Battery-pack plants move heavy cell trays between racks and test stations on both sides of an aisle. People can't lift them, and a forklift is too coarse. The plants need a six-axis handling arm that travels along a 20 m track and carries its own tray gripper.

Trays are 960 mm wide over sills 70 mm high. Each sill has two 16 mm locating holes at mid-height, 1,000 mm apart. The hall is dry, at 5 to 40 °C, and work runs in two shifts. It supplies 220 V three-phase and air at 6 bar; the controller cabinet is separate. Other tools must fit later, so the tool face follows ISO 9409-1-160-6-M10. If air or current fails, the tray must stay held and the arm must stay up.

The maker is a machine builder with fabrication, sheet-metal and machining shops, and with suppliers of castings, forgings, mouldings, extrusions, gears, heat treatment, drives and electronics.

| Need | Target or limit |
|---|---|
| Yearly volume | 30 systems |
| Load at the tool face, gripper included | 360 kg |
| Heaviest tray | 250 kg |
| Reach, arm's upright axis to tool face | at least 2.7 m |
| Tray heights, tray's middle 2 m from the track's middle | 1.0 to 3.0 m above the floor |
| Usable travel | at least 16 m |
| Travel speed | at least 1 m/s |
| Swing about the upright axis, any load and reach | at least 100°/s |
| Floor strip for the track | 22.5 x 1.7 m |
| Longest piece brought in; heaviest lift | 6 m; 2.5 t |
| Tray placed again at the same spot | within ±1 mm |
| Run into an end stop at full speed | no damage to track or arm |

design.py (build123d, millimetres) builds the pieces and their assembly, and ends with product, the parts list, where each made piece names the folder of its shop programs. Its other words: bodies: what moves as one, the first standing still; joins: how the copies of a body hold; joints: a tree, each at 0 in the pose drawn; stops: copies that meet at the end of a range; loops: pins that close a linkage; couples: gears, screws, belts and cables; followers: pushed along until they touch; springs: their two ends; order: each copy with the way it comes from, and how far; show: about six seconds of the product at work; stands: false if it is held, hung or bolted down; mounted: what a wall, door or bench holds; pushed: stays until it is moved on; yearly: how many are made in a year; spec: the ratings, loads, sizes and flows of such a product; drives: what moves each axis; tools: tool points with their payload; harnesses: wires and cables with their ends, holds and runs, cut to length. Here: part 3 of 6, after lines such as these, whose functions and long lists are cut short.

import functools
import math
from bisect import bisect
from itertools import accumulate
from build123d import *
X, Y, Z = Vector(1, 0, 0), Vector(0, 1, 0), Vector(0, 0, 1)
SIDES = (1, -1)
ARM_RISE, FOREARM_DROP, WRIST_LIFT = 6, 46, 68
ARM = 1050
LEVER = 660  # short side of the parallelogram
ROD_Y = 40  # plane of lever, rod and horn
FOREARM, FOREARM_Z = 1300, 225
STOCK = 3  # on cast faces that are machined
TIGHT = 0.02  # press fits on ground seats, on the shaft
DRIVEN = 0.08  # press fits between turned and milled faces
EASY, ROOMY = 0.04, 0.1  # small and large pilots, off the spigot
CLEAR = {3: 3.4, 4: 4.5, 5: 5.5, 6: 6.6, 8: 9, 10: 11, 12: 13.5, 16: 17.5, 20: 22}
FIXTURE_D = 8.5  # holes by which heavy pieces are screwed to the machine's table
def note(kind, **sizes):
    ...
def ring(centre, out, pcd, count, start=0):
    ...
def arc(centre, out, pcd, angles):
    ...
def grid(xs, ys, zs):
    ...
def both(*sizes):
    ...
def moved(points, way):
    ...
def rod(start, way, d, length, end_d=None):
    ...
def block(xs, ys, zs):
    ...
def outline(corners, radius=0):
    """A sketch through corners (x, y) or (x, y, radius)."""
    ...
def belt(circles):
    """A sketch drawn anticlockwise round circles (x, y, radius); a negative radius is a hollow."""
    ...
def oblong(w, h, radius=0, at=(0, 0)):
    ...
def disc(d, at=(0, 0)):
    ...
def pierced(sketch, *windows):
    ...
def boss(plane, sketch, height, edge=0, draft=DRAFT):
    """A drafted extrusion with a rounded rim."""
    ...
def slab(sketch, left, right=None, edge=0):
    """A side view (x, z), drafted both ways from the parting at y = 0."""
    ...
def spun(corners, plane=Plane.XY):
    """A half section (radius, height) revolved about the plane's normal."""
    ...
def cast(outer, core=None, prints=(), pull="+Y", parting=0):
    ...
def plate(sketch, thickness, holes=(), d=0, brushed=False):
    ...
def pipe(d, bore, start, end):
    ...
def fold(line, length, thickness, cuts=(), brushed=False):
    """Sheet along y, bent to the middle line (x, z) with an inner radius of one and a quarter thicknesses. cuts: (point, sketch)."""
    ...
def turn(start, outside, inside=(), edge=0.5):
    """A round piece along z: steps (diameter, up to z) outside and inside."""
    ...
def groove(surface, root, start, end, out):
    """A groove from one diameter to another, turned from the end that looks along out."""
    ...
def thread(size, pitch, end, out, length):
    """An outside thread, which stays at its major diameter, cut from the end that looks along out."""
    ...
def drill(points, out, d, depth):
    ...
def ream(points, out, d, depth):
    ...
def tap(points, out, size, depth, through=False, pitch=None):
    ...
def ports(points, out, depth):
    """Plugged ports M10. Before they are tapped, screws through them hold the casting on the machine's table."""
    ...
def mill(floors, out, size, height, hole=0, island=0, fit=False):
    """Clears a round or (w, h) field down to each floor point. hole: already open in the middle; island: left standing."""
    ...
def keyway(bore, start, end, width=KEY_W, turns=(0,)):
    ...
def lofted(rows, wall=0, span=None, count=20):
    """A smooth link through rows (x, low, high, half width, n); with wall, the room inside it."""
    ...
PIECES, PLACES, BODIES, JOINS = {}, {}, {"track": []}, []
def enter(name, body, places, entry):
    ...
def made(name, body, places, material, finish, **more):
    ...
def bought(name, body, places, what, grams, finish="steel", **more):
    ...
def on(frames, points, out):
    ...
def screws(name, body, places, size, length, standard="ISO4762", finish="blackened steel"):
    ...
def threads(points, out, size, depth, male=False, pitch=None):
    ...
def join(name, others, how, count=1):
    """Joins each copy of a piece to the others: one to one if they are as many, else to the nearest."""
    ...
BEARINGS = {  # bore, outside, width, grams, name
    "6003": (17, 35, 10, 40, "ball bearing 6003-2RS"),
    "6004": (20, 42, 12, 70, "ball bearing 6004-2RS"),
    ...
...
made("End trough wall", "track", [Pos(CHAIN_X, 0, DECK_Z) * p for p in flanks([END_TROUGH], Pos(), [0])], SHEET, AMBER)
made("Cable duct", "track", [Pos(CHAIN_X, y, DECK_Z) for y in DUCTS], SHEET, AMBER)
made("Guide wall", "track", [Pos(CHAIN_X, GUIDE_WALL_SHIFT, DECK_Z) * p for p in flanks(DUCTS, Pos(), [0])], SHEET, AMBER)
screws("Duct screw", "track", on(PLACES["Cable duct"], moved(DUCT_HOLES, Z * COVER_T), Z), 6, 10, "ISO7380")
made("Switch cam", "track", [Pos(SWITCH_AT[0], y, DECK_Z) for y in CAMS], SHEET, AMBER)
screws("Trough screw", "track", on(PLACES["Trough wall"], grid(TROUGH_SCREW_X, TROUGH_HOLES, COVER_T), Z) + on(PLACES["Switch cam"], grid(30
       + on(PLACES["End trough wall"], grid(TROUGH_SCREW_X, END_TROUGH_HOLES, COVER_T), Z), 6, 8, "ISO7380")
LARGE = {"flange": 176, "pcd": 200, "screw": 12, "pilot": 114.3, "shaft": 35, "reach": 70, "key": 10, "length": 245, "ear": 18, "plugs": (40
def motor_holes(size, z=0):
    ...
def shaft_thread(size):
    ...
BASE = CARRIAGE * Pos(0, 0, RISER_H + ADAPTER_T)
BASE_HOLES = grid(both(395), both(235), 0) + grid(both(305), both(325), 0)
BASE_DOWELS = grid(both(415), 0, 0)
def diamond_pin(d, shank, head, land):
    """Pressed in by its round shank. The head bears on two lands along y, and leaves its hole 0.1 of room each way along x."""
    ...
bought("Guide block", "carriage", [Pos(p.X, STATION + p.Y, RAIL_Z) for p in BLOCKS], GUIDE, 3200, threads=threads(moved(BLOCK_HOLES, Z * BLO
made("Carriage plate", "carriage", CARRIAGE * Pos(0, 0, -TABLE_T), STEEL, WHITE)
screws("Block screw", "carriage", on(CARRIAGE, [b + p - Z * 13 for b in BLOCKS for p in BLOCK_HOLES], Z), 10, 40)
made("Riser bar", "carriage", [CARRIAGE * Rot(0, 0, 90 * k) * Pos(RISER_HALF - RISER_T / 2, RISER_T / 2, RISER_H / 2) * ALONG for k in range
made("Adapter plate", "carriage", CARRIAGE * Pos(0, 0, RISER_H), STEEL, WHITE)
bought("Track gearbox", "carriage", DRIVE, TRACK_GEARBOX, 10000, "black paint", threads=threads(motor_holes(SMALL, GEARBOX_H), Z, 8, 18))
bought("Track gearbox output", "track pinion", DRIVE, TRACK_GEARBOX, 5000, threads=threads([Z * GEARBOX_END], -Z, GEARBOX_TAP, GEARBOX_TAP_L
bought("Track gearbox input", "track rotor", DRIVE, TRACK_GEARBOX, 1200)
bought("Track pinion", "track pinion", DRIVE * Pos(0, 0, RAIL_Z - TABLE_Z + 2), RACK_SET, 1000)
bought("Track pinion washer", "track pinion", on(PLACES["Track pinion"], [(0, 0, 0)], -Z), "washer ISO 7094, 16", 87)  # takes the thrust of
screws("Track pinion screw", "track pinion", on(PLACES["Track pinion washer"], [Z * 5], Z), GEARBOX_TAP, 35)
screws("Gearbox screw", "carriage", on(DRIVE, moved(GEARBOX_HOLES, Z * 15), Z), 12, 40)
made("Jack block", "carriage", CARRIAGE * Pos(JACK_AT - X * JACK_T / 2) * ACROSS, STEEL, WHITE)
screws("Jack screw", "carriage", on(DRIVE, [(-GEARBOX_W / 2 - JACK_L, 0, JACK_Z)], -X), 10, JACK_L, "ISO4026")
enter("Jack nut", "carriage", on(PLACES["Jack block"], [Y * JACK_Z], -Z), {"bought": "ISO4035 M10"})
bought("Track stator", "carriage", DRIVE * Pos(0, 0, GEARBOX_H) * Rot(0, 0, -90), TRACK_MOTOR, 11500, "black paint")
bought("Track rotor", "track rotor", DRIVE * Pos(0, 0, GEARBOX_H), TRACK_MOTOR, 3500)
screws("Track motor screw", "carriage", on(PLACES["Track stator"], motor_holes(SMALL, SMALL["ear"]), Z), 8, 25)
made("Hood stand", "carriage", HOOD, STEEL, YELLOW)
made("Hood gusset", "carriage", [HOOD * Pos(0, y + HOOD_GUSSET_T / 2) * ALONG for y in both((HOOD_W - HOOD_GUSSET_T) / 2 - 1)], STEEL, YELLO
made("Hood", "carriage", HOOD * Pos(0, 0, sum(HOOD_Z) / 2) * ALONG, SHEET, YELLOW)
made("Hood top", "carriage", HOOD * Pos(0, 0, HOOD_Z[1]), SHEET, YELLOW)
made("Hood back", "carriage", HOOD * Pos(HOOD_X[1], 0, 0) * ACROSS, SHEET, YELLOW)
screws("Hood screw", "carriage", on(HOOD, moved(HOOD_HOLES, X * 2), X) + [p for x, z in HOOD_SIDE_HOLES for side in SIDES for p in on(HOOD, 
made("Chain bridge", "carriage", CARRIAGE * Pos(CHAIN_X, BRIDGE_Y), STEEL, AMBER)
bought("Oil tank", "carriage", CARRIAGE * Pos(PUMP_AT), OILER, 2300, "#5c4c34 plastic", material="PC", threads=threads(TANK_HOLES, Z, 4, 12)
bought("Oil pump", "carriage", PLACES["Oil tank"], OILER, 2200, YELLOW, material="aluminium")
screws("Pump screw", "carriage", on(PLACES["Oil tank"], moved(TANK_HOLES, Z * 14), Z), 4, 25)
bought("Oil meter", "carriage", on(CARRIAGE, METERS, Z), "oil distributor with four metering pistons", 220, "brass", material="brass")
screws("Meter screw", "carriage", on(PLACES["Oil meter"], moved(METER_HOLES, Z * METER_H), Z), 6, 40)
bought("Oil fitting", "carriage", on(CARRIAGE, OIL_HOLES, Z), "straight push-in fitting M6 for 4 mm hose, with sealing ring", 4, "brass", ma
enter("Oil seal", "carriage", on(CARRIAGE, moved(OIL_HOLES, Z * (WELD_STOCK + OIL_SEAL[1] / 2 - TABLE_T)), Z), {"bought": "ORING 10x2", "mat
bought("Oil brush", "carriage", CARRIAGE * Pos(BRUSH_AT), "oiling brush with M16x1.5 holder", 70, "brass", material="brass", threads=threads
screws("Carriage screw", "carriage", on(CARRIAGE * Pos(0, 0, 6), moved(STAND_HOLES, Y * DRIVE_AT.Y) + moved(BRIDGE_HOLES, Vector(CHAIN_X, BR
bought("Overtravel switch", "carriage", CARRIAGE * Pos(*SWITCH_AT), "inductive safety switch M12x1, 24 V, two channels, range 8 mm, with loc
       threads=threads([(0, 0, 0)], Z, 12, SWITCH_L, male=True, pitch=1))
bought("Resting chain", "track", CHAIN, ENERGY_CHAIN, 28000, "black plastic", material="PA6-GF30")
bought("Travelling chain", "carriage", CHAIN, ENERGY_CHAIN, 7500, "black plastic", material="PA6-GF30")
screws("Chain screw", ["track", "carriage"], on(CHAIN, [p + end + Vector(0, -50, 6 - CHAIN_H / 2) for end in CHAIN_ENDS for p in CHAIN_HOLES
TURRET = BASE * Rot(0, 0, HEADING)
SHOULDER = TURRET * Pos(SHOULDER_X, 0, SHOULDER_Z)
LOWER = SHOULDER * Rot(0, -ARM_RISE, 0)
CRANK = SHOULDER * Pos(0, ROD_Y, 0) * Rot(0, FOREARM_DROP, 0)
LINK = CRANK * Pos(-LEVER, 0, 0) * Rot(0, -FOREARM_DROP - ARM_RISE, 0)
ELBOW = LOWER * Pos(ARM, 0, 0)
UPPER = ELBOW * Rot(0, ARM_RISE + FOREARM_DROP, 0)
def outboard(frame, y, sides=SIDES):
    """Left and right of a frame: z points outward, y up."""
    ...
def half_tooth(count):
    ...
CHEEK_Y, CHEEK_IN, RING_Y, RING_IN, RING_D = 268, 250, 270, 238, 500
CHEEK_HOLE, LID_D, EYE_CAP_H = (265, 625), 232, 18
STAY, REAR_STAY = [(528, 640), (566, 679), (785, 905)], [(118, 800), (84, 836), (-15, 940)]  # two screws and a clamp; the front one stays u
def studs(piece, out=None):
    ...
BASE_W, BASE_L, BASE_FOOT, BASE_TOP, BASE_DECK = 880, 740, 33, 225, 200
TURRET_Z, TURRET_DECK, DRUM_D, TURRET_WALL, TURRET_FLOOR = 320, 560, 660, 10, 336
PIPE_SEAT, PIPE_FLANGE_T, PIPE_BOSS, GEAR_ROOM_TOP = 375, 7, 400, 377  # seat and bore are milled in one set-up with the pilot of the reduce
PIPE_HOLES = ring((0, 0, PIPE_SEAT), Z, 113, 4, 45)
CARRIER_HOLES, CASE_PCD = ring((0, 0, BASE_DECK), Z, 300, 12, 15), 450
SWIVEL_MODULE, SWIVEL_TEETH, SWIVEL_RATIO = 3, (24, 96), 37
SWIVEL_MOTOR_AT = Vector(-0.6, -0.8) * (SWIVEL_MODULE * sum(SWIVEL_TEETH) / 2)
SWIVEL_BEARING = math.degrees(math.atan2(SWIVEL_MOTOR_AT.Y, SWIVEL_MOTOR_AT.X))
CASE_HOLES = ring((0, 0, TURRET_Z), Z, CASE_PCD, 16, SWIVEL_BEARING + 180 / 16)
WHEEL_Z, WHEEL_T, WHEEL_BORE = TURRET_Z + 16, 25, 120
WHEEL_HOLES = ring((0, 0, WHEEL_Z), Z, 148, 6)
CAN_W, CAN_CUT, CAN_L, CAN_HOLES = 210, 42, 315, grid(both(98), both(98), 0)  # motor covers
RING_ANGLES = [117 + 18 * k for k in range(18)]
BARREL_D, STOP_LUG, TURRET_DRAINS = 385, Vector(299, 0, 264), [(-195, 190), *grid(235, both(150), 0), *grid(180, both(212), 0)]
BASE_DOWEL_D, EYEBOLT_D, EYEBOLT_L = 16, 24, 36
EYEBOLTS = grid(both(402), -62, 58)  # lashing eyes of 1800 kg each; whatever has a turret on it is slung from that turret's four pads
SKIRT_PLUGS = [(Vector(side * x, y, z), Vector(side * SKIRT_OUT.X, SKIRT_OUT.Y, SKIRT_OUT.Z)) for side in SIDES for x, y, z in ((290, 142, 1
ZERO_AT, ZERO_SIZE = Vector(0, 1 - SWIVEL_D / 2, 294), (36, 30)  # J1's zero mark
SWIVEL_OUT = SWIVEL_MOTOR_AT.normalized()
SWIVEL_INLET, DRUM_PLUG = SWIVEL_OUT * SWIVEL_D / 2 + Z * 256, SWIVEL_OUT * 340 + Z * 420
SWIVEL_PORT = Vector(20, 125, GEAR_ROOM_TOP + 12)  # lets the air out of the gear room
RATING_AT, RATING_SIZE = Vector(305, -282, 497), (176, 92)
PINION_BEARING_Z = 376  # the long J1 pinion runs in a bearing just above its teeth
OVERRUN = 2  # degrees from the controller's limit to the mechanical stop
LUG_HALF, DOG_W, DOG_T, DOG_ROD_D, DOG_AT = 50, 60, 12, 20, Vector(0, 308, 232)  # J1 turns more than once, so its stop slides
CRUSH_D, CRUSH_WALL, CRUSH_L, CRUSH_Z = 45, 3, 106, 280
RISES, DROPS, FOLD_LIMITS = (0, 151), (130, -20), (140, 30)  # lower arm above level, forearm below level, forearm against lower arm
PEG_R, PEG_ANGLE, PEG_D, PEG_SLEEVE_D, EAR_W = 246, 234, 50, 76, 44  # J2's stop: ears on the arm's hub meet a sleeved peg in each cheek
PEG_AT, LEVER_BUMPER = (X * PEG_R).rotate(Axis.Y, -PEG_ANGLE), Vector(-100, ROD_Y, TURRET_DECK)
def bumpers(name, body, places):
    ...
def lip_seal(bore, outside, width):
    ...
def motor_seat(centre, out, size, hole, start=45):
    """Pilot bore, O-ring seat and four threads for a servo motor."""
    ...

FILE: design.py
def hose_stay(spots):
    with BuildPart() as stay:
        plate(belt([(*spots[0], 22), (*spots[2], 32)]), 10, spots[:2], CLEAR[8], brushed=True)
        tap([(*spots[2], 10)], Z, 8, 10, through=True)
    return stay.part


def make_cable_stay():
    return hose_stay(STAY)


def make_rear_stay():
    return hose_stay(REAR_STAY)


LARGE_MOTOR = "AC servo motor 220 V 5.5 kW, 40 Nm at 36 A, 4000 rpm at most, with 24 V brake and absolute encoder"
SWIVEL_REDUCER = f"hollow cycloidal reducer {SWIVEL_RATIO}:1, 4900 Nm, with main bearings, seal and grease inlet"
SWIVEL_MOTOR = TURRET * Pos(SWIVEL_MOTOR_AT + Z * TURRET_DECK)
SWIVEL_ROTOR = SWIVEL_MOTOR * Rot(0, 0, SWIVEL_BEARING) * half_tooth(SWIVEL_TEETH[0])
made("Base", "carriage", BASE, DUCTILE, DARK)
enter("Base dowel", "carriage", on(BASE, moved(BASE_DOWELS, Z * -18), Z), {"bought": "ISO2338 16x40"})
screws("Base screw", "carriage", on(BASE, moved(BASE_HOLES, Z * BASE_FOOT), Z), 20, 60)
bought("Eyebolt", "carriage", on(BASE, EYEBOLTS, Z), f"lifting eyebolt M{EYEBOLT_D}", 870, BLACK, threads=threads([(0, 0, 0)], Z, EYEBOLT_D, EYEBOLT_L, male=True))
screws("Base plug", "carriage", [BASE * Plane(mouth, z_dir=out).location for mouth, out in SKIRT_PLUGS], 10, 10, "ISO4026")
made("Stop rod", "carriage", BASE * Pos(DOG_AT) * ACROSS, C45, BLACK)
made("Stop dog", "stop dog", [BASE * Pos(x - DOG_T / 2, DOG_AT.Y) * ACROSS for x in both((CRUSH_L + DOG_T) / 2)], STEEL, BLACK)
made("Crush tube", "stop dog", BASE * Pos(0, DOG_AT.Y, CRUSH_Z) * ACROSS, STEEL, BLACK)
join("Stop dog", "Crush tube", "weld")
join("Stop rod", "Base", "press")
bought("Swivel carrier", "carriage", BASE, SWIVEL_REDUCER, 58000, threads=threads(moved(CARRIER_HOLES, Z * (BASE_TOP - BASE_DECK)), -Z, 16, 30))
bought("Swivel case", "turret", TURRET, SWIVEL_REDUCER, 52000, "black paint", threads=threads([SWIVEL_INLET], SWIVEL_OUT, 6, 8))
bought("Swivel input", "J1 wheel", TURRET * Rot(0, 0, SWIVEL_BEARING), SWIVEL_REDUCER, 5000, threads=threads(WHEEL_HOLES, Z, 10, 16))
screws("Swivel carrier screw", "carriage", on(BASE, CARRIER_HOLES, -Z), 16, 50)
screws("Swivel case screw", "turret", on(TURRET, moved(CASE_HOLES, Z * -66), -Z), 16, 90)
made("Centre gear", "J1 wheel", PLACES["Swivel input"], GEAR_STEEL, "steel")
screws("Centre gear screw", "J1 wheel", on(PLACES["Centre gear"], moved(WHEEL_HOLES, Z * WHEEL_T), Z), 10, 40)
made("Swivel pinion", "J1 rotor", SWIVEL_ROTOR * Rot(180, 0, 0), GEAR_STEEL, "steel")
bought("Swivel washer", "J1 rotor", on(PLACES["Swivel pinion"], [Z * (LARGE["reach"] + 1)], Z), "washer ISO 7094, 12", 43)
screws("Swivel pinion screw", "J1 rotor", on(PLACES["Swivel washer"], [Z * 4], Z), 12, 25)
made("Turret", "turret", TURRET, DUCTILE, YELLOW)
screws("Swivel plug", "turret", on(TURRET, [SWIVEL_PORT], Z) + [TURRET * Plane(DRUM_PLUG, Z, SWIVEL_OUT).location], 12, 12, "ISO4026", "zinc steel")
bearings("Pinion bearing", "6011", TURRET * Pos(SWIVEL_MOTOR_AT + Z * PINION_BEARING_Z), "J1 rotor", "Swivel pinion", "turret", "Turret")
bought("Peg sleeve", "turret", outboard(SHOULDER * Pos(PEG_AT), 0), f"polyurethane tube spring {PEG_SLEEVE_D} x {PEG_D} x 50", 160, "black rubber", material="rubber PU")
bumpers("Lever bumper", "turret", TURRET * Pos(LEVER_BUMPER))
made("Rating plate", "turret", on(TURRET, [RATING_AT], -Y), "stainless steel 304", "steel")
made("Zero plate", "turret", on(TURRET, [ZERO_AT], -Y), "stainless steel 304", "steel")
join("Peg sleeve", "Turret", "press")
join("Rating plate", "Turret", "glue")
join("Zero plate", "Swivel case", "glue")
made("Cable pipe", "turret", TURRET, C45, BLACK)
screws("Pipe screw", "turret", on(TURRET, moved(PIPE_HOLES, Z * -PIPE_FLANGE_T), -Z), 4, 12)
bought("Pipe seal", "carriage", on(BASE, [Z * (BASE_TOP - 6)], -Z), "shaft seal 100x125x12 NBR", 70, "black rubber", material="rubber NBR")
made("Cable stay", "turret", TURRET * Pos(0, -CHEEK_Y, 0) * ALONG, STEEL, YELLOW)
made("Rear stay", "turret", PLACES["Cable stay"], STEEL, YELLOW)
screws("Stay screw", "turret", on(PLACES["Cable stay"], [(*p, 10) for p in STAY[:2] + REAR_STAY[:2]], Z), 8, 20)
join("Base dowel", "Adapter plate", "press")
join("Pipe seal", "Base", "press")

# ======== J2 and J3: a reducer in each cheek; z runs outward from its output face
LUG_Y, LUG_IN, SHOULDER_RATIO, SHOULDER_TORQUE, SHOULDER_PILOT = 195, 150, 225, 7000, 130
CASE_Z = RING_Y - LUG_Y + 22
PLATE_T, PLATE_ROOM, PLATE_H = 18, 50, 68
PLATE_PORTS = ring(Z * (PLATE_H - 6), Z, 260, 4)
ANCHOR_Z, ANCHOR_PILOT, ANCHOR_FLANGE_T, ANCHOR_PCD = 26, 45, 10, 76  # where a balancer's pin is screwed on
OUTPUT_PCD, OUTPUT_L, OUTPUT_DOWEL, OUTPUT_DOWEL_SHANK = 224, 101, 126, 18  # the pilot centres each output, and a diamond pin clocks it
OUTPUT_ROWS = {OUTPUT_PCD: both(6.5, 19.5), 170: both(9)}  # 18 M16 between the crankshafts' gears: their friction carries 28.6 kN m, against a peak of 17.5
BALANCER_Y, BALANCER_CRANK = 360, 225
EYE_BORE, EYE_SEAT, EYE_W = BEARINGS["22208"][:3]
EYE_R = 54
EYE_WASHER, EYE_CAP_BOSS = (52, 78, 2), 8.4  # a thrust washer ISO 6525 under each cap keeps the balancer from rolling on its spherical bearings


def output_holes(centre, out):
    return [p for pcd, angles in OUTPUT_ROWS.items() for p in arc(centre, out, pcd, [90 + 120 * k + a for k in range(3) for a in angles])]


def make_output_dowel():
    return diamond_pin(16, OUTPUT_DOWEL_SHANK, 14, 2.5)


def make_shoulder_case():
    with BuildPart() as case:
        turn(10, [(BARREL_D - ROOMY, RING_Y - LUG_Y), (RING_D, CASE_Z), (330 - ROOMY, CASE_Z + 5)], [(300.1, 29.95), (330.1, 70.05), (300.1, CASE_Z + 5)])
        drill(arc(Z * CASE_Z, Z, CASE_PCD, RING_ANGLES), Z, CLEAR[16], 22)
    return case.part


def make_shoulder_carrier():
    with BuildPart() as carrier:  # with the gears of its three crankshafts
        turn(-6, [(SHOULDER_PILOT - EASY, 0), (278, 10), (300, 30), (330, 70), (300, OUTPUT_L)], [(40.1, 89.9), (52, OUTPUT_L)], 0)
        add([Pos(p) * spun([(0, 0), (20, 0), (20, 3), (60, 3), (60, 17), (15, 17), (15, 21), (0, 21)]) for p in ring(Z * OUTPUT_L, Z, 170, 3, 30)])
        drill(output_holes(Z * OUTPUT_L, Z), Z, CLEAR[16], OUTPUT_L)
        drill(arc((0, 0, 0), Z, OUTPUT_PCD, [OUTPUT_DOWEL]), -Z, 16, 16)
    return carrier.part


def make_input_gear():
    top = CASE_Z + PLATE_H
    with BuildPart() as gear:
        turn(60, [(40, 90), (49.6, top - 7)])
        drill([Z * top], Z, LARGE["shaft"], LARGE["reach"] + 1)
        keyway(LARGE["shaft"], top - LARGE["reach"], top, LARGE["key"])
    return gear.part


def make_motor_plate():
    pin = Vector(0, BALANCER_CRANK, ANCHOR_Z)
    dish = spun([(0, -STOCK), (RING_D / 2, -STOCK), (RING_D / 2 - 1, PLATE_T, 4), (173, PLATE_T, 8), (158, PLATE_H + STOCK, 4), (0, PLATE_H + STOCK)])
    room = spun([(0, -30), (159, -30), (161, -STOCK), (159, PLATE_T), (151, PLATE_ROOM, 10), (51, PLATE_ROOM), (49, PLATE_H + 30), (0, PLATE_H + 30)])
    bosses = [rod(p, Z, 28, 20, 36) for p in motor_holes(LARGE, 36)]
    with BuildPart() as cover:
        cast(dish.cut(*(rod(p, Z, 20, 14, 26) for p in PLATE_PORTS)) + boss(Plane.XY.offset(-STOCK), belt([(0, 140, 75), (0, BALANCER_CRANK, 52)]), pin.Z + 2 * STOCK, 3),
             room.cut(*bosses), [room], "+Z", -STOCK)
        ports(PLATE_PORTS, Z, PLATE_PORTS[0].Z - PLATE_ROOM)
        mill([(0, 0, 0)], -Z, 2 * BALANCER_CRANK + 110, STOCK, hole=300)
        mill([Z * 6], -Z, 330, 6, hole=300, fit=True)
        mill([Z * PLATE_H], Z, 322, STOCK, hole=90)
        mill([pin + Y * 2], Z, 106, STOCK)
        mill([pin - Z * 16], Z, ANCHOR_PILOT, 16, fit=True)
        motor_seat(Z * PLATE_H, Z, LARGE, 96)
        drill(arc(Z * PLATE_T, Z, CASE_PCD, RING_ANGLES), Z, CLEAR[16], PLATE_T)
        tap(ring(pin, Z, ANCHOR_PCD, 6), Z, 10, ANCHOR_Z, through=True)
        tap(moved(CAN_HOLES, Z * PLATE_H), Z, 6, 12)
    return cover.part


# ---- Lower arm: rows (x, low, high, half width, fullness)
ARM_ROWS = [(-40, -170, 160, 180, 5), (90, -245, 166, 184, 5), (250, -312, 146, 174, 5), (420, -332, 120, 160, 5), (570, -328, 106, 156, 5), (730, -298, 100, 160, 5),
            (890, -246, 104, 178, 5.5), (1030, -182, 116, 188, 6), (1110, -136, 104, 188, 6), (1200, -70, 70, 186, 6)]
ARM_WALL, FORK_IN, ELBOW_PILOT, ELBOW_PCD = 14, 140, 90, 135
ELBOW_SHIM_T, ELBOW_FLANGE_D, ELBOW_FLANGE_T = 1, 172, 18
ELBOW_FLANGE_Y = LUG_Y + ELBOW_SHIM_T
ELBOW_D, ELBOW_FIT, ELBOW_SEAT_Y, ELBOW_NUT_Y = BEARINGS["32014"][0], 0.02, 230, 287  # cones and bushes slide on the shaft
ELBOW_THREAD, ELBOW_NUT_D, ELBOW_NUT_W = (60, 2), 80, 13  # lock nut KMK 12
HUB_SEAL = (80, 110, 7)  # in elbow and knuckle
ROOT_SLOT = [(-270, -380), (110, -380), (262, -70), (262, 60), (397, 300), (-270, 300)]
ELBOW_SLOT = [(1290, -330), (1290, 200), (585, 200), (880, -70), (860, -330)]
ELBOW_BUMPERS = [(Vector(799, 20, 20), X.rotate(Axis.Y, -58)), (Vector(882, 0, -219), X.rotate(Axis.Y, 35))]  # foot and way: they stop horn and forearm

def make_lower_arm():
    elbow = X * ARM
    nose = slab(belt([(0, -150, 420), (900, -110, 200), (ARM, -8, 142), (800, 50, 200)]), 260)
    touch = math.degrees(math.asin((PEG_SLEEVE_D + EAR_W) / 2 / PEG_R)) + OVERRUN
    ears = [slab(oblong(130, EAR_W + 6, 12, (210, 0)).rotate(Axis.Z, PEG_ANGLE + side * touch - rise), LUG_Y - 3, edge=4) for side, rise in zip(SIDES, RISES)]
    outer = (lofted(ARM_ROWS) & nose).fuse(slab(disc(410), LUG_Y + STOCK, edge=14), *ears, slab(disc(196, (ARM, 0)), LUG_Y + STOCK, edge=4),
                                           *(boss(Plane.XZ, disc(40, (x, z)), -y, 3) for x, y, z in studs("Lower arm") if y < 0))
    slots = [slab(outline(ROOT_SLOT, 40), LUG_IN, edge=8), slab(outline(ELBOW_SLOT, 40), FORK_IN, edge=8)]
    webs = [Solid.extrude(Plane.XZ.offset(300) * Pos(shift, 0) * outline(slot, 40), Y * 600) for slot, shift in ((ROOT_SLOT, 18), (ELBOW_SLOT, -20))]
    window = boss(Plane.XZ, oblong(190, 84, 40, (590, 5)), 220)
    core = lofted(ARM_ROWS, ARM_WALL, (120, 900), 14).cut(*webs).fuse(*slots, window, slab(oblong(200, 130, 20, (260, -30)), 132, edge=12), slab(oblong(200, 90, 20, (860, -150)), 60, edge=12))
    core = core.cut(*(rod(foot, -out, 54, 30) for foot, out in ELBOW_BUMPERS))
    with BuildPart() as arm:
        cast(outer, core.fuse(rod((0, 0, 0), -Y, 304, 240), rod(elbow - Y * 240, Y, ELBOW_PILOT - 10, 480)), [*slots, window, rod((0, 0, 0), -Y, 304, 240), rod(elbow - Y * 240, Y, ELBOW_PILOT - 10, 480)])
        for side in SIDES:
            drill([(x, side * 190, z) for x, z in ((140, -160), (210, 50), (935, -100), (905, 20))], Y * side, FIXTURE_D, 56)
            mill([Y * LUG_Y * side], Y * side, 400, STOCK, hole=290 * (side < 0))
            mill([elbow + Y * LUG_Y * side], Y * side, 196, STOCK, hole=70)
            mill([elbow + Y * (FORK_IN - 1) * side], Y * side, ELBOW_PILOT, LUG_Y - FORK_IN + 1, hole=ELBOW_PILOT - 14, fit=True)
            tap(ring(elbow + Y * LUG_Y * side, Y * side, ELBOW_PCD, 8, 22.5), Y * side, 12, 40)
        mill([Y * (LUG_Y - 7)], Y, SHOULDER_PILOT, 7, fit=True)
        mill([Y * (28 - LUG_Y)], -Y, 320, 28, hole=300, fit=True)
        tap(output_holes(Y * LUG_Y, -Y), Y, 16, LUG_Y - LUG_IN, through=True)
        ream(arc(Y * LUG_Y, -Y, OUTPUT_PCD, [180 - OUTPUT_DOWEL]), Y, 16, 20)
        tap([(x, 185, z) for x, y, z in studs("Lower arm") if y > 0], Y, 8, 185 - LUG_IN, through=True)
        tap([p for p in studs("Lower arm") if p[1] < 0], -Y, 8, 30, through=True)
        for foot, out in ELBOW_BUMPERS:
            tap([foot], out, 10, 20)
    return arm.part


# ---- Lever, counterweights and link rod
BLADE_Y, PRONG_IN, PRONG_Y, ROD_HALF, PIN_D, PIN_PCD, PIN_SCREWS = 30, 19, 64, 16, 50, 76, 8
LEVER_BORE = 264  # cored, in the ring where the blade runs round the hub
WEIGHT, WEIGHT_T = [(-1050, 55), (-1016, 232), (-897, 224), (-790, 176), (-818, 69), (-862, 36)], 200
WEIGHT_HOLES = [(-988, 195), (-998, 90), (-856, 90)]
WEIGHT_RIB_L, WEIGHT_RIB_T = 85, 25
WEIGHT_FLANK, WEIGHT_FOOT = (Edge.make_line(*WEIGHT[k:k + 2]) for k in (2, 3))


def pin_seats(middle):
    """The bores in the two prongs that hold an end of the link rod."""
    for side in SIDES:
        mill([(-LEVER, middle + (PRONG_IN - 1) * side, 0)], Y * side, PIN_D, PRONG_Y - PRONG_IN + 2, fit=True)


def make_lever():
    hub_end = -LUG_Y - ROD_Y
    blade = belt([(0, 0, 152), (-250, 250, -185), (-400, 290, -262), (-620, 20, 72), (-660, -60, 50), (-430, -100, 80), (-230, -90, 94)])
    head = outline([(-622, 104), (-565, -82), (-738, -116), (-850, -22), (-1046, 57), (-1013, 228), (-897, 220), (-735, 160)], 20)
    pockets = [outline([(-535, -88), (-425, -30), (-315, -146), (-432, -150)], 14), outline([(-378, -36), (-190, 44), (-175, -60), (-180, -148), (-272, -150)], 14)]
    hollows = [boss(Plane.XZ.offset(-BLADE_Y - 1), p, 24, 5, 4) for p in pockets]
    outer = slab(blade, BLADE_Y, edge=6).cut(*hollows, *(h.mirror(Plane.XZ) for h in hollows)).fuse(slab(head, PRONG_Y, edge=6), boss(Plane.XZ, disc(292), STOCK - hub_end))
    slot = slab(outline([(-420, 105), (-612, -50), (-720, -160), (-1110, 20), (-1060, 290), (-700, 260)], 25), PRONG_IN, edge=4)
    # The hub's end is a closed wall, which blanks the bore of the reducer
    hollow = spun([(0, -130), (127, -130), (LEVER_BORE / 2, 0), (128, -hub_end - 62), (122, -hub_end - 40), (66, -hub_end - 40, 8), (52, -hub_end - 22, 8), (0, -hub_end - 22)], Plane.XZ)
    with BuildPart() as lever:
        cast(outer, Compound([slot, hollow]), [slot, hollow], "-Y")
        drill([(-420, 8, -100), (-240, 8, -60)], Y, FIXTURE_D, 16)
        mill([Y * (hub_end + 28)], -Y, 304, 28 + STOCK, island=260, fit=True)
        mill([Y * hub_end], -Y, 290, STOCK)
        mill([Y * (hub_end + 7)], -Y, SHOULDER_PILOT, 7, fit=True)
        tap(output_holes(Y * hub_end, -Y), -Y, 16, 40, through=True)
        ream(arc(Y * hub_end, -Y, OUTPUT_PCD, [OUTPUT_DOWEL]), -Y, 16, 20)
        pin_seats(0)
        tap(ring((-LEVER, PRONG_Y, 0), Y, PIN_PCD, PIN_SCREWS), Y, 8, 16)
        for side in SIDES:
            tap([(x, PRONG_Y * side, z) for x, z in WEIGHT_HOLES], Y * side, 20, 30)
    return lever.part


def make_counterweight():
    with BuildPart() as weight:  # cut from plate, as it is too thick to cast soundly
        plate(outline(WEIGHT, 22), WEIGHT_T, brushed=True)
        for z, out in ((WEIGHT_T, Z), (0, -Z)):
            drill([(-935, 110, z), (-900, 175, z)], out, FIXTURE_D, WEIGHT_T / 2)
            mill([Vector(*p, z) - out * 24 for p in WEIGHT_HOLES], out, 36, 24)
        drill([(*p, WEIGHT_T) for p in WEIGHT_HOLES], Z, CLEAR[20], WEIGHT_T)
        tap([WEIGHT_FLANK @ 0.65 + Z * WEIGHT_T / 2], Z.cross(WEIGHT_FLANK % 0), 20, 30)  # for a lifting eye
    return weight.part


def make_weight_rib():
    with BuildPart() as rib:
        plate(outline([(0, 0), (WEIGHT_RIB_L, 0), (WEIGHT_RIB_L, 10), (10, WEIGHT_T - 12), (0, WEIGHT_T - 12)]), WEIGHT_RIB_T)
    return rib.part


def make_link_rod():
    waist = [(0, 0, EYE_R + 2), (130, -149, -120), (ARM - 130, -149, -120), (ARM, 0, EYE_R + 2), (ARM - 130, 149, -120), (130, 149, -120)]
    collars = [slab(oblong(22, 66, 6, (x, 0)), ROD_HALF + 1.5, edge=5) for x in (200, ARM / 2, ARM - 200)]
    with BuildPart() as link:
        cast(slab(belt(waist), ROD_HALF, edge=6).fuse(*collars))
        drill(grid((80, ARM - 80), ROD_HALF, 0), Y, FIXTURE_D, 2 * ROD_HALF)
        mill(grid((0, ARM), -ROD_HALF - 0.5, 0), Y, EYE_SEAT - 8, 2 * ROD_HALF + 0.5)
        mill(grid((0, ARM), -EYE_W / 2, 0), Y, EYE_SEAT - 2 * TIGHT, ROD_HALF + EYE_W / 2, hole=EYE_SEAT - 8, fit=True)
    return link.part


def make_rod_pin():
    with BuildPart() as pin:
        turn(-40, [(EYE_BORE - EASY, -EYE_W / 2), (EYE_BORE + TIGHT, EYE_W / 2), (PIN_D - EASY, PRONG_Y), (96, PRONG_Y + 8)])
        drill(ring(Z * PRONG_Y, Z, PIN_PCD, PIN_SCREWS), -Z, CLEAR[8], 8)
        tap([Z * -40], -Z, 12, 26)
        tap([Z * (PRONG_Y + 8)], Z, 20, 24)  # for a puller
    return pin.part


def make_pin_sleeve():
    with BuildPart() as sleeve:
        turn(-PRONG_Y + 2, [(PIN_D - EASY, -EYE_W / 2)], [(CLEAR[12], -42), (EYE_BORE, -EYE_W / 2)])
    return sleeve.part


def journal(shoulder):
    """The steps on which a balancer's eye sits."""
    return [(52, shoulder), (EYE_BORE + TIGHT, shoulder + EYE_W), (EYE_BORE - EASY, shoulder + EYE_W + 6)]


def make_elbow_shaft():
    neck = ELBOW_NUT_Y + ELBOW_NUT_W
    half = [(ELBOW_D - ELBOW_FIT, ELBOW_SEAT_Y), (ELBOW_THREAD[0], neck), *journal(BALANCER_Y - EYE_W / 2)]
    mirrored, end = [(d, -z) for (_, z), (d, _) in zip(half, half[1:])][::-1], half[-1][1]
    with BuildPart() as shaft:  # it runs from balancer to balancer, takes their bending and ties the prongs together
        turn(-end, mirrored + half)
        for side in SIDES:
            thread(*ELBOW_THREAD, side * neck, Z * side, ELBOW_NUT_W + 7)
            tap([Z * side * end], Z * side, 12, 24)
    return shaft.part


def make_elbow_bush():
    with BuildPart() as bush:
        turn(HUB_SEAT_Y + 25, [(HUB_SEAL[0], FORK_IN), (ELBOW_PILOT - ROOMY, ELBOW_FLANGE_Y), (ELBOW_FLANGE_D, ELBOW_FLANGE_Y + ELBOW_FLANGE_T), (76, ELBOW_NUT_Y)],
             [(ELBOW_D, ELBOW_SEAT_Y + 3), (ELBOW_THREAD[0] + 1, ELBOW_NUT_Y)])
        drill(ring(Z * ELBOW_FLANGE_Y, Z, ELBOW_PCD, 8, 22.5), -Z, CLEAR[12], ELBOW_FLANGE_T)
    return bush.part


def make_elbow_nut():
    with BuildPart() as nut:  # preloads the taper roller bearings through the bushes
        turn(0, [(ELBOW_NUT_D, ELBOW_NUT_W)], [(ELBOW_THREAD[0], ELBOW_NUT_W)])
        with PolarLocations(ELBOW_NUT_D / 2, 4):
            Box(6, 7, 2 * ELBOW_NUT_W, mode=Mode.SUBTRACT)
    return nut.part


def make_elbow_shim():
    with BuildPart() as shim:  # its thickness is chosen to fill the gap under the flange once the bearings are preloaded
        plate(pierced(disc(ELBOW_FLANGE_D), disc(ELBOW_PILOT + 2)), ELBOW_SHIM_T, ring((0, 0, 0), Z, ELBOW_PCD, 8, 22.5), CLEAR[12])
    return shim.part


def make_balancer_pin():
    steps, seat = journal(BALANCER_Y - EYE_W / 2), LUG_Y + CASE_Z + ANCHOR_Z
    with BuildPart() as pin:  # the pilot takes the springs' 16 kN, and six screws their moment with 6 kN at most
        turn(seat - 15, [(ANCHOR_PILOT - EASY, seat), (96, seat + ANCHOR_FLANGE_T), *steps])
        drill(ring(Z * seat, Z, ANCHOR_PCD, 6), -Z, CLEAR[10], ANCHOR_FLANGE_T)
        tap([Z * steps[-1][1]], Z, 12, 24)
    return pin.part


def make_eye_cap():
    with BuildPart() as cap:
        turn(0, [(EYE_WASHER[0] - ROOMY, EYE_CAP_BOSS), (88, EYE_CAP_H)], [(EYE_BORE, 7), (CLEAR[12], EYE_CAP_H)])
        tap(studs("Eye cap"), Z, 8, EYE_CAP_H - EYE_CAP_BOSS, through=True)
    return cap.part


# ---- Spring balancers, one on each side: z runs from the elbow toward the turret's pin
def balancer_length(rise):
    return math.hypot(ARM * math.cos(math.radians(rise)), ARM * math.sin(math.radians(rise)) - BALANCER_CRANK)


BALANCER_L = balancer_length(ARM_RISE)
CASK_D, CASK_BORE, CASK_END, EYE_FOOT, LID_T, PISTON_T, SPRING_ROD_L, SPRING_ROD_D = 220, 212, 660, 78, 16, 16, 580, 40
COLLAR_L = 20  # a thick collar on the thin cylinder tube takes the lid's screws
CASK_SPIGOT = CASK_BORE - 0.3  # centres head and bush on the piston's way
STRIP_T, STRIP_W, WIPER = 2.5, 9.7, (SPRING_ROD_D, 50, 7)  # the piston's guide strip and the greased bush, 300 apart at least, keep the strut straight
BUSH_END, HEAD_NIPPLE = CASK_END + 34, Vector(60, 0, CASK_END + 14)
ROD_SEAT = 35  # up the piston's hub, which takes in the heads of piston and eye screw
PISTON_Z = BALANCER_L - EYE_FOOT - SPRING_ROD_L - ROD_SEAT
SPRING_L, SPRING_FREE = CASK_END - 8 - PISTON_Z, 535
# The springs are of ground bar, shot-peened and preset, and wound in opposite hands. They see 620 MPa with the arm level, and 220 within 45 degrees of upright.
SPRINGS = {"Outer spring": (20, 194, 8.25), "Inner spring": (16, 146, 12.25)}  # wire, outside, active coils
SPRING_GUIDE_D = 111
LID_HOLES = ring((0, 0, 0), Z, (LID_D + CASK_BORE) / 2, 8, 22.5)
GUARD_L, TRAY_Y, TRAY_HOLES = 520, 110, grid(34, (52, 76), 0)  # they keep the hose off the right balancer
HUB_SEAT_Y = 100


def make_balancer_eye():
    with BuildPart() as eye:
        plate(belt([(0, 0, EYE_R), (EYE_FOOT - 2, -32, 5), (EYE_FOOT - 2, 32, 5)]), 40, [(0, 0)], 62)
        mill([Z * -0.5], Z, EYE_SEAT - 8, 40.5, hole=60)
        mill([Z * (20 - EYE_W / 2)], Z, EYE_SEAT, 20 + EYE_W / 2, hole=EYE_SEAT - 8, fit=True)
        mill([(EYE_FOOT, 0, 20)], X, (100, 60), STOCK)
        tap([(EYE_FOOT, 0, 20)], X, 16, 24)
    return eye.part


def make_balancer_tube():
    with BuildPart() as cask:
        pipe(CASK_D, CASK_BORE, EYE_FOOT + LID_T + COLLAR_L, CASK_END)
    return cask.part


def make_balancer_collar():
    with BuildPart() as collar:
        pipe(LID_D, CASK_BORE, EYE_FOOT + LID_T, EYE_FOOT + LID_T + COLLAR_L)
        tap(moved(LID_HOLES, Z * (EYE_FOOT + LID_T)), -Z, 6, 15)
    return collar.part


def make_hose_guard():
    r = CASK_D / 2 + 1
    with BuildPart() as guard:
        fold([(r, -8), (r, 70), (70, r), (-8, r)], GUARD_L, 2, brushed=True)
    return guard.part


def make_hose_tray():
    holes = [(p, CLEAR[6]) for p in TRAY_HOLES] + [(LID_HOLES[1], 14)]
    with BuildPart() as tray:
        fold([(22, -1.5), (62, -1.5), (62, -180)], 140, 3, [((p.X, p.Y - TRAY_Y, -1.5), disc(d)) for p, d in holes])
    return tray.part


def make_balancer_lid():
    with BuildPart() as lid:
        turn(0, [(LID_D, LID_T), (CASK_SPIGOT, LID_T + 3)], [(CLEAR[16], LID_T + 3)])
        drill(LID_HOLES, -Z, CLEAR[6], LID_T)
        tap(studs("Balancer lid"), Y, 8, 12)
        tap(TRAY_HOLES, -Z, 6, 12)
    return lid.part


def make_balancer_head():
    with BuildPart() as head:
        turn(CASK_END - 50, [(68, CASK_END - 18), (SPRING_GUIDE_D, CASK_END - 8), (CASK_SPIGOT, CASK_END), (CASK_D, CASK_END + 6), (2 * HEAD_NIPPLE.X, CASK_END + 22)], [(50, CASK_END + 22)], 1)
        drill([HEAD_NIPPLE], X, 5, 37)
        tap([HEAD_NIPPLE], X, 6, 8)
    return head.part


def make_rod_bush():
    seat, bore, z = 50 + DRIVEN, SPRING_ROD_D + DRIVEN, HEAD_NIPPLE.Z  # the bore closes as it is pressed in
    with BuildPart() as bush:
        turn(CASK_END - 48, [(seat, CASK_END + 22), (68, BUSH_END)], [(bore, BUSH_END - WIPER[2]), (WIPER[1], BUSH_END)])
        groove(seat, 48, z - 2, z + 2, -Z)
        groove(bore, SPRING_ROD_D + 2, z - 3, z + 3, Z)
        drill([(seat / 2, 0, z)], X, 3, 6)
    return bush.part


def make_rod_wiper():
    return lip_seal(*WIPER)


def make_guide_strip():
    with BuildPart() as strip:
        pipe(CASK_BORE - 0.2, CASK_BORE - 0.2 - 2 * STRIP_T, *both(STRIP_W / 2))
        add(block((0, CASK_BORE), both(3), both(STRIP_W)), mode=Mode.SUBTRACT)
    return strip.part


def make_balancer_rod():
    with BuildPart() as bar:
        pipe(SPRING_ROD_D - 0.08, 0, 0, SPRING_ROD_L)
        tap([(0, 0, 0)], -Z, 16, 31)
        tap([Z * SPRING_ROD_L], Z, 16, 32)
        drill([(SPRING_ROD_D / 2, 0, SPRING_ROD_L - 47)], X, 8, SPRING_ROD_D)  # for a tommy bar
    return bar.part


def make_rod_stud():
    with BuildPart() as stud:
        turn(-50, [(16, 0)])
    return stud.part


def make_piston():
    with BuildPart() as piston:
        turn(-PISTON_T, [(CASK_BORE - 2, 0), (SPRING_GUIDE_D, 14), (60, ROD_SEAT + 12)], [(28, ROD_SEAT - PISTON_T), (CLEAR[16], ROD_SEAT), (SPRING_ROD_D, ROD_SEAT + 12)])
        groove(CASK_BORE - 2, CASK_BORE - 0.2 - 2 * STRIP_T, *(z - PISTON_T / 2 for z in both(STRIP_W / 2 + 0.1)), -Z)
        drill(grid(both(42), 0, -PISTON_T), -Z, 12, PISTON_T + 14)  # the air passes from side to side
    return piston.part


def spring(name):
    wire, outside, coils = SPRINGS[name]
    note("spring", wire=wire, outer=outside, active_coils=coils, free_length=SPRING_FREE, fitted_length=SPRING_L)
    with BuildPart() as coil:
        extrude(pierced(disc(outside), disc(outside - 2 * wire)), SPRING_L, dir=Z)
    return coil.part


def make_outer_spring():
    return spring("Outer spring")


def make_inner_spring():
    return spring("Inner spring")


SHOULDER_REDUCER = f"two-stage cycloidal reducer {SHOULDER_RATIO}:1, {SHOULDER_TORQUE} Nm, with main bearings, seal and input gear"
LARGE_MOTORS = [SWIVEL_MOTOR * Rot(0, 0, 90)] + outboard(SHOULDER, LUG_Y + CASE_Z + PLATE_H)
made("Lower arm", "lower arm", LOWER, CAST_ALLOY, YELLOW)  # heat-treated to T6; its screws reach 2.4 diameters and more into it
made("Lever", "lever", CRANK, DUCTILE, YELLOW)
bumpers("Elbow bumper", "lower arm", [p for foot, out in ELBOW_BUMPERS for p in on(LOWER, [foot], out)])
bought("Shoulder case", "turret", outboard(SHOULDER, LUG_Y), SHOULDER_REDUCER, 39000, YELLOW)
bought("Shoulder carrier", ["lower arm", "lever"], outboard(LOWER, LUG_Y, [1]) + outboard(CRANK, LUG_Y + ROD_Y, [-1]), SHOULDER_REDUCER, 60000)

bought("Input gear", ["J2 rotor", "J3 rotor"], PLACES["Shoulder case"], SHOULDER_REDUCER, 800)
screws("Output screw", ["lower arm", "lever"], on(PLACES["Shoulder carrier"], output_holes(Z * OUTPUT_L, Z), Z), 16, 140)
bought("Output dowel", ["lower arm", "lever"], [p * Rot(0, 0, OUTPUT_DOWEL) * Pos(OUTPUT_PCD / 2, 0, -OUTPUT_DOWEL_SHANK) for p in PLACES["Shoulder carrier"]], "hardened diamond locating pin 16 x 32", 40)
join("Output dowel", "Lower arm, Lever", "press")
made("Motor plate", "turret", outboard(SHOULDER, LUG_Y + CASE_Z), DUCTILE, YELLOW)
screws("Shoulder plug", "turret", on(PLACES["Motor plate"], PLATE_PORTS, Z), 10, 10, "ISO4026", "zinc steel")
screws("Ring screw", "turret", on(PLACES["Motor plate"], arc(Z * PLATE_T, Z, CASE_PCD, RING_ANGLES), Z), 16, 70)
bought("Large stator", "turret", LARGE_MOTORS, LARGE_MOTOR, 26000, "black paint")
bought("Large rotor", ["J1 rotor", "J2 rotor", "J3 rotor"], [SWIVEL_ROTOR] + LARGE_MOTORS[1:], LARGE_MOTOR, 8000, threads=shaft_thread(LARGE))
enter("Large motor seal", "turret", [p * Pos(0, 0, -1.2) for p in LARGE_MOTORS], {"bought": "ORING 114x3", "material": "rubber NBR"})
screws("Large motor screw", "turret", on(LARGE_MOTORS, motor_holes(LARGE, LARGE["ear"]), Z), 12, 35)
made("Motor cover flange", "turret", LARGE_MOTORS, STEEL, AMBER)
made("Motor cover", "turret", [p * Pos(0, 0, 3 + CAN_L / 2) * ALONG for p in LARGE_MOTORS], SHEET, AMBER)
made("Motor cover lid", "turret", [p * Pos(0, 0, 3 + CAN_L) for p in LARGE_MOTORS], SHEET, AMBER)
screws("Motor cover screw", "turret", on(LARGE_MOTORS, moved(CAN_HOLES, Z * 3), Z), 6, 12)
join("Motor cover flange", "Motor cover", "weld")
join("Motor cover lid", "Motor cover", "weld")
join("Input gear", "Large rotor", "press")  # keyed, and held by the draw bolt that comes with the gear
bearings("Lever bearing", "61852", outboard(SHOULDER, LUG_Y - 28, [-1]), "lever", "Lever", "lower arm", "Lower arm")
made("Counterweight", "lever", [CRANK * Pos(0, y, 0) * ALONG for y in (PRONG_Y + WEIGHT_T, -PRONG_Y)], STEEL, YELLOW)
RIB_AT, RIB_OUT = (v.rotate(Axis.X, 90) for v in (WEIGHT_FOOT @ 0.75, Z.cross(WEIGHT_FOOT % 0)))
made("Weight rib", "lever", [CRANK * Plane(RIB_AT + Y * side * (PRONG_Y + 1), RIB_OUT, RIB_OUT.cross(Y * side)).offset(-WEIGHT_RIB_T / 2).location for side in SIDES], STEEL, YELLOW)
join("Weight rib", "Counterweight", "weld")
screws("Weight screw", "lever", [p for side in SIDES for p in on(CRANK, [(x, side * (PRONG_Y + WEIGHT_T - 24), z) for x, z in WEIGHT_HOLES], Y * side)], 20, 200, finish=YELLOW)
made("Link rod", "link rod", LINK, DUCTILE, YELLOW)
PINS, PIN_BODIES = outboard(CRANK * Pos(-LEVER, 0, 0), 0, [1]) + outboard(UPPER * Pos(-LEVER, ROD_Y, 0), 0, [-1]), ["lever", "forearm"]
made("Rod pin", PIN_BODIES, PINS, ALLOY, "zinc steel")
made("Pin sleeve", PIN_BODIES, PINS, C45, "zinc steel")
screws("Pin screw", PIN_BODIES, on(PINS, ring(Z * (PRONG_Y + 8), Z, PIN_PCD, PIN_SCREWS), Z), 8, 20)
screws("Sleeve screw", PIN_BODIES, on(PINS, [Z * (2 - PRONG_Y)], -Z), 12, 45)
bearings("Rod bearing", "22208", [p * Pos(0, 0, -EYE_W / 2) for p in PINS], PIN_BODIES, "Rod pin", "link rod", "Link rod")
made("Elbow shaft", "lower arm", outboard(ELBOW, 0, [1]), ALLOY, BLACK)
made("Elbow bush", "lower arm", outboard(ELBOW, 0), C45, BLACK)
bought("Elbow nut", "lower arm", outboard(ELBOW, ELBOW_NUT_Y), "lock nut KMK 12, M60x2, with locking insert", 200, BLACK,
       threads=threads([Z * ELBOW_NUT_W], Z, ELBOW_THREAD[0], ELBOW_NUT_W, pitch=ELBOW_THREAD[1]))
made("Elbow shim", "lower arm", outboard(ELBOW, LUG_Y), "stainless steel 304", "steel")
screws("Elbow screw", "lower arm", on(PLACES["Elbow bush"], ring(Z * (ELBOW_FLANGE_Y + ELBOW_FLANGE_T), Z, ELBOW_PCD, 8, 22.5), Z), 12, 55)
made("Balancer pin", "turret", outboard(SHOULDER * Pos(0, 0, BALANCER_CRANK), 0), ALLOY, BLACK)
screws("Balancer pin screw", "turret", on(PLACES["Balancer pin"], ring(Z * (LUG_Y + CASE_Z + ANCHOR_Z + ANCHOR_FLANGE_T), Z, ANCHOR_PCD, 6), Z), 10, 30)
PIVOTS = [p * Pos(0, 0, BALANCER_Y) for p in PLACES["Elbow bush"] + PLACES["Balancer pin"]]
PULL = (PIVOTS[2].position - PIVOTS[0].position).normalized()
BALANCERS = [Plane(p.position, PULL, Plane(p).z_dir).location for p in PIVOTS[:2]]
CASKS, CASK_BODIES, PISTON_BODIES = [p * ACROSS for p in BALANCERS], ["left balancer", "right balancer"], ["left piston", "right piston"]
made("Balancer eye", CASK_BODIES + PISTON_BODIES, [p * end * Rot(180, 0, 0) * Pos(0, 0, -20) for end in (Pos(), Pos(BALANCER_L, 0, 0) * Rot(0, 0, 180)) for p in BALANCERS], "structural steel S355", YELLOW)
bearings("Eye bearing", "22208", [p * Pos(0, 0, -EYE_W / 2) for p in PIVOTS], ["lower arm", "turret"], "Elbow shaft, Elbow shaft, Balancer pin", CASK_BODIES + PISTON_BODIES, "Balancer eye")
made("Eye cap", ["lower arm", "turret"], [p * Pos(0, 0, EYE_W / 2) for p in PIVOTS], C45, "zinc steel")
bought("Eye washer", ["lower arm", "turret"], on(PLACES["Eye cap"], [Z * EYE_CAP_BOSS], -Z), "polymer thrust washer 52 x 78 x 2", 8, "black plastic", material="acetal")
screws("Cap screw", ["lower arm", "turret"], on(PLACES["Eye cap"], [Z * EYE_CAP_H], Z), 12, 30)
made("Balancer tube", CASK_BODIES, CASKS, STEEL, YELLOW)
made("Balancer collar", CASK_BODIES, CASKS, STEEL, YELLOW)
made("Hose guard", CASK_BODIES[1], CASKS[1] * Plane(Z * (CASK_END - 10 - GUARD_L / 2), -X, Y).location, SHEET, YELLOW)
made("Hose tray", CASK_BODIES[1], CASKS[1] * Plane((0, TRAY_Y, EYE_FOOT), X, Z).location, SHEET, YELLOW)
screws("Tray screw", CASK_BODIES[1], on(CASKS[1], moved(TRAY_HOLES, Z * (EYE_FOOT - 3)), -Z), 6, 12)
made("Balancer head", CASK_BODIES, CASKS, STEEL, YELLOW)
made("Rod bush", CASK_BODIES, CASKS, "phosphor bronze", "bronze")
made("Balancer lid", CASK_BODIES, [p * Pos(0, 0, EYE_FOOT) for p in CASKS], STEEL, YELLOW)
screws("Lid screw", CASK_BODIES, on(PLACES["Balancer lid"], LID_HOLES, -Z), 6, 30)
screws("Eye screw", CASK_BODIES, on(PLACES["Balancer lid"], [Z * (LID_T + 3)], Z), 16, 40)
made("Piston", PISTON_BODIES, [p * Pos(0, 0, PISTON_Z) for p in CASKS], C45, BLACK)
bought("Guide strip", PISTON_BODIES, on(PLACES["Piston"], [Z * -PISTON_T / 2], Z), f"split piston guide ring {STRIP_W} x {STRIP_T} for bore {CASK_BORE}, bronze-filled PTFE", 50, "brown plastic", material="PTFE")
bought("Rod wiper", CASK_BODIES, on(CASKS, [Z * BUSH_END], -Z), "metal-cased rod wiper seal 40x50x7 NBR", 15, "black rubber", material="rubber NBR")
bought("Grease nipple", ["turret", *CASK_BODIES], [TURRET * Plane(SWIVEL_INLET, Z, SWIVEL_OUT).location] + on(CASKS, [HEAD_NIPPLE], X), "grease nipple DIN 71412 A M6", 3, "zinc steel",
       threads=threads([(0, 0, 0)], Z, 6, 5.5, male=True))
made("Balancer rod", PISTON_BODIES, on(PLACES["Piston"], [Z * ROD_SEAT], Z), C45, "chrome")
screws("Piston screw", PISTON_BODIES, on(PLACES["Balancer rod"], [Z * -PISTON_T], -Z), 16, 40)
enter("Rod stud", PISTON_BODIES, on(PLACES["Balancer rod"], [Z * (SPRING_ROD_L + 21)], Z), {"bought": "ROD M16x50"})
for spring_name in SPRINGS:
    made(spring_name, CASK_BODIES, PLACES["Piston"], "spring steel", BLACK)
join("Balancer head", "Balancer tube", "weld")
join("Balancer collar", "Balancer tube", "weld")
join("Hose guard", "Balancer tube", "weld")
join("Rod bush", "Balancer head", "press")
join("Rod wiper", "Rod bush", "press")
join("Guide strip", "Piston", "snap")

# ======== Forearm with its horn, the gear case and three shafts, one within the other
REAR_X, NOSE_X, NOSE_D, FOREARM_WALL, HUB_Y = -130, 975, 296, 12, 132
FOREARM_ROWS = [(-160, 95, 484, 208, 3), (-90, 100, 478, 200, 2.7), (20, 96, 452, 172, 2.3), (140, 88, 414, 152, 2.1), (300, 88, 376, 140, 2), (480, 92, 362, 134, 2),
                (740, 96, 354, 129, 2), (850, 92, 358, 133, 2), (950, 82, 368, 143, 2)]
CASE_DEPTH, CASE_WALL, CASE_PAD_Y, CASE_GRIP = 140, 22, 228, 80
CASE_SCREWS = [(-80, -105), (80, -105), (184, 95), (90, 222), (-90, 222), (-184, 95)]  # across and above the forearm's axis
CASE_DOWELS, CASE_DOWEL_SHANK = [(0, -113), (0, 238)], 12  # a round pin places the case, and a diamond pin clocks it
# Filler, level plug and drain. The case tilts with the forearm, so it is filled three quarters with semi-fluid gear grease: each pair dips in every pose
CASE_PORTS = [(*p, CASE_DEPTH) for p in ((-115, 185), (115, 160), (40, -100))]
WRIST_MODULE, FIRST_TEETH, FIRST_W = 2.5, (32, 68), 20  # all made gears have their flanks ground to ISO 1328 grade 5
FIRST_CENTRES = WRIST_MODULE * sum(FIRST_TEETH) / 2
WRIST_MOTOR_AT = [(0, FIRST_CENTRES), (FIRST_CENTRES, 0), (-FIRST_CENTRES, 0)]
FIRST_X = (-140, -177, -210)  # front faces of the wheels
J6_HUB = (30, FIRST_X[2] - REAR_X + CASE_DEPTH - CASE_WALL)  # it reaches to the bearing
J6_SET_SCREW = Vector(0, J6_HUB[0] / 2, FIRST_W + 10)
BEVEL_X = -215  # from the wrist's centre
INNER_MITRE_NOSE, LONG_MITRE_BACK, PINION_HUB = 12, 52, (34, 28)  # hubs that are long enough for their keys
SHAFTS = {"J4": (50, 40, FIRST_X[0] - 19, NOSE_X - 8), "J5": (35, 24, FIRST_X[1] - 20, FOREARM + BEVEL_X - 42.6), "J6": (17, 0, -257, FOREARM + BEVEL_X - INNER_MITRE_NOSE)}  # seats, bore, ends
MITRE_BACK, SMALL_MITRE_BACK, MAIN_MITRE_BACK, CROSS_SEAT, KNUCKLE_SEAT = 59, 41, 68, 72, 72  # hubs and the bearings behind them, from the gears' apex
ROLL_INPUT_X, ROLL_BEARING_X, J4_SEAL = -58, 29, (55, 72, 8)
J4_SEAT_L = BEARINGS["6010"][2] + 1  # the reducer locates the J4 shaft; its rear bearing slides as the warm forearm outgrows it
SHOULDERS = {"J4": (J4_SEAL[0], REAR_X + 16, NOSE_X + ROLL_INPUT_X), "J5": (38, FIRST_X[0] - FIRST_W, NOSE_X + ROLL_BEARING_X),
             "J6": (20, FIRST_X[2], FOREARM + BEVEL_X - SMALL_MITRE_BACK)}  # diameter between the seats, from, to
NEEDLE_D, NEEDLE_W, NEEDLE_DEPTH = 26, 16, 108  # a pair of bearings at each end holds the J6 shaft as if clamped: it whirls near 4400 rpm and runs at 2090
SHAFT_WELDS = {"J4": (-50, 870), "J5": (-60, 905), "J6": (-180, 990)}  # turned journals are friction-welded to each drawn shaft, trimmed, and ground in line with it
NEEDLES = [SHAFTS["J5"][2] + NEEDLE_DEPTH - NEEDLE_W, SHAFTS["J5"][3] - NEEDLE_DEPTH, SHAFTS["J5"][3] - NEEDLE_W - 1]
HOOD_SCREWS = grid(-250, both(CASE_PAD_Y), (215, 345))
RETRACTOR_X, RETRACTOR_PAD_Z, RETRACTOR_Z = (270, 500), 400, 570
EQUIPMENT_X, FOREARM_PORTS = (70, 150), ring((REAR_X + 6, 0, FOREARM_Z), X, 170, 4, 45)  # fixture holes, plugged against the gear case's grease
ROLL_PILOT, ROLL_PCD, ROLL_L, ROLL_RATIO, WRIST_TORQUE = 210, 250, 45, 105, 2000
ROLL_ANGLES = [a + d for a in (90, 270) for d in both(11.5, 35)]
ROLL_PORTS = [(Vector(0, side * 140, 9), Y * side) for side in SIDES]  # grease goes in below and out above
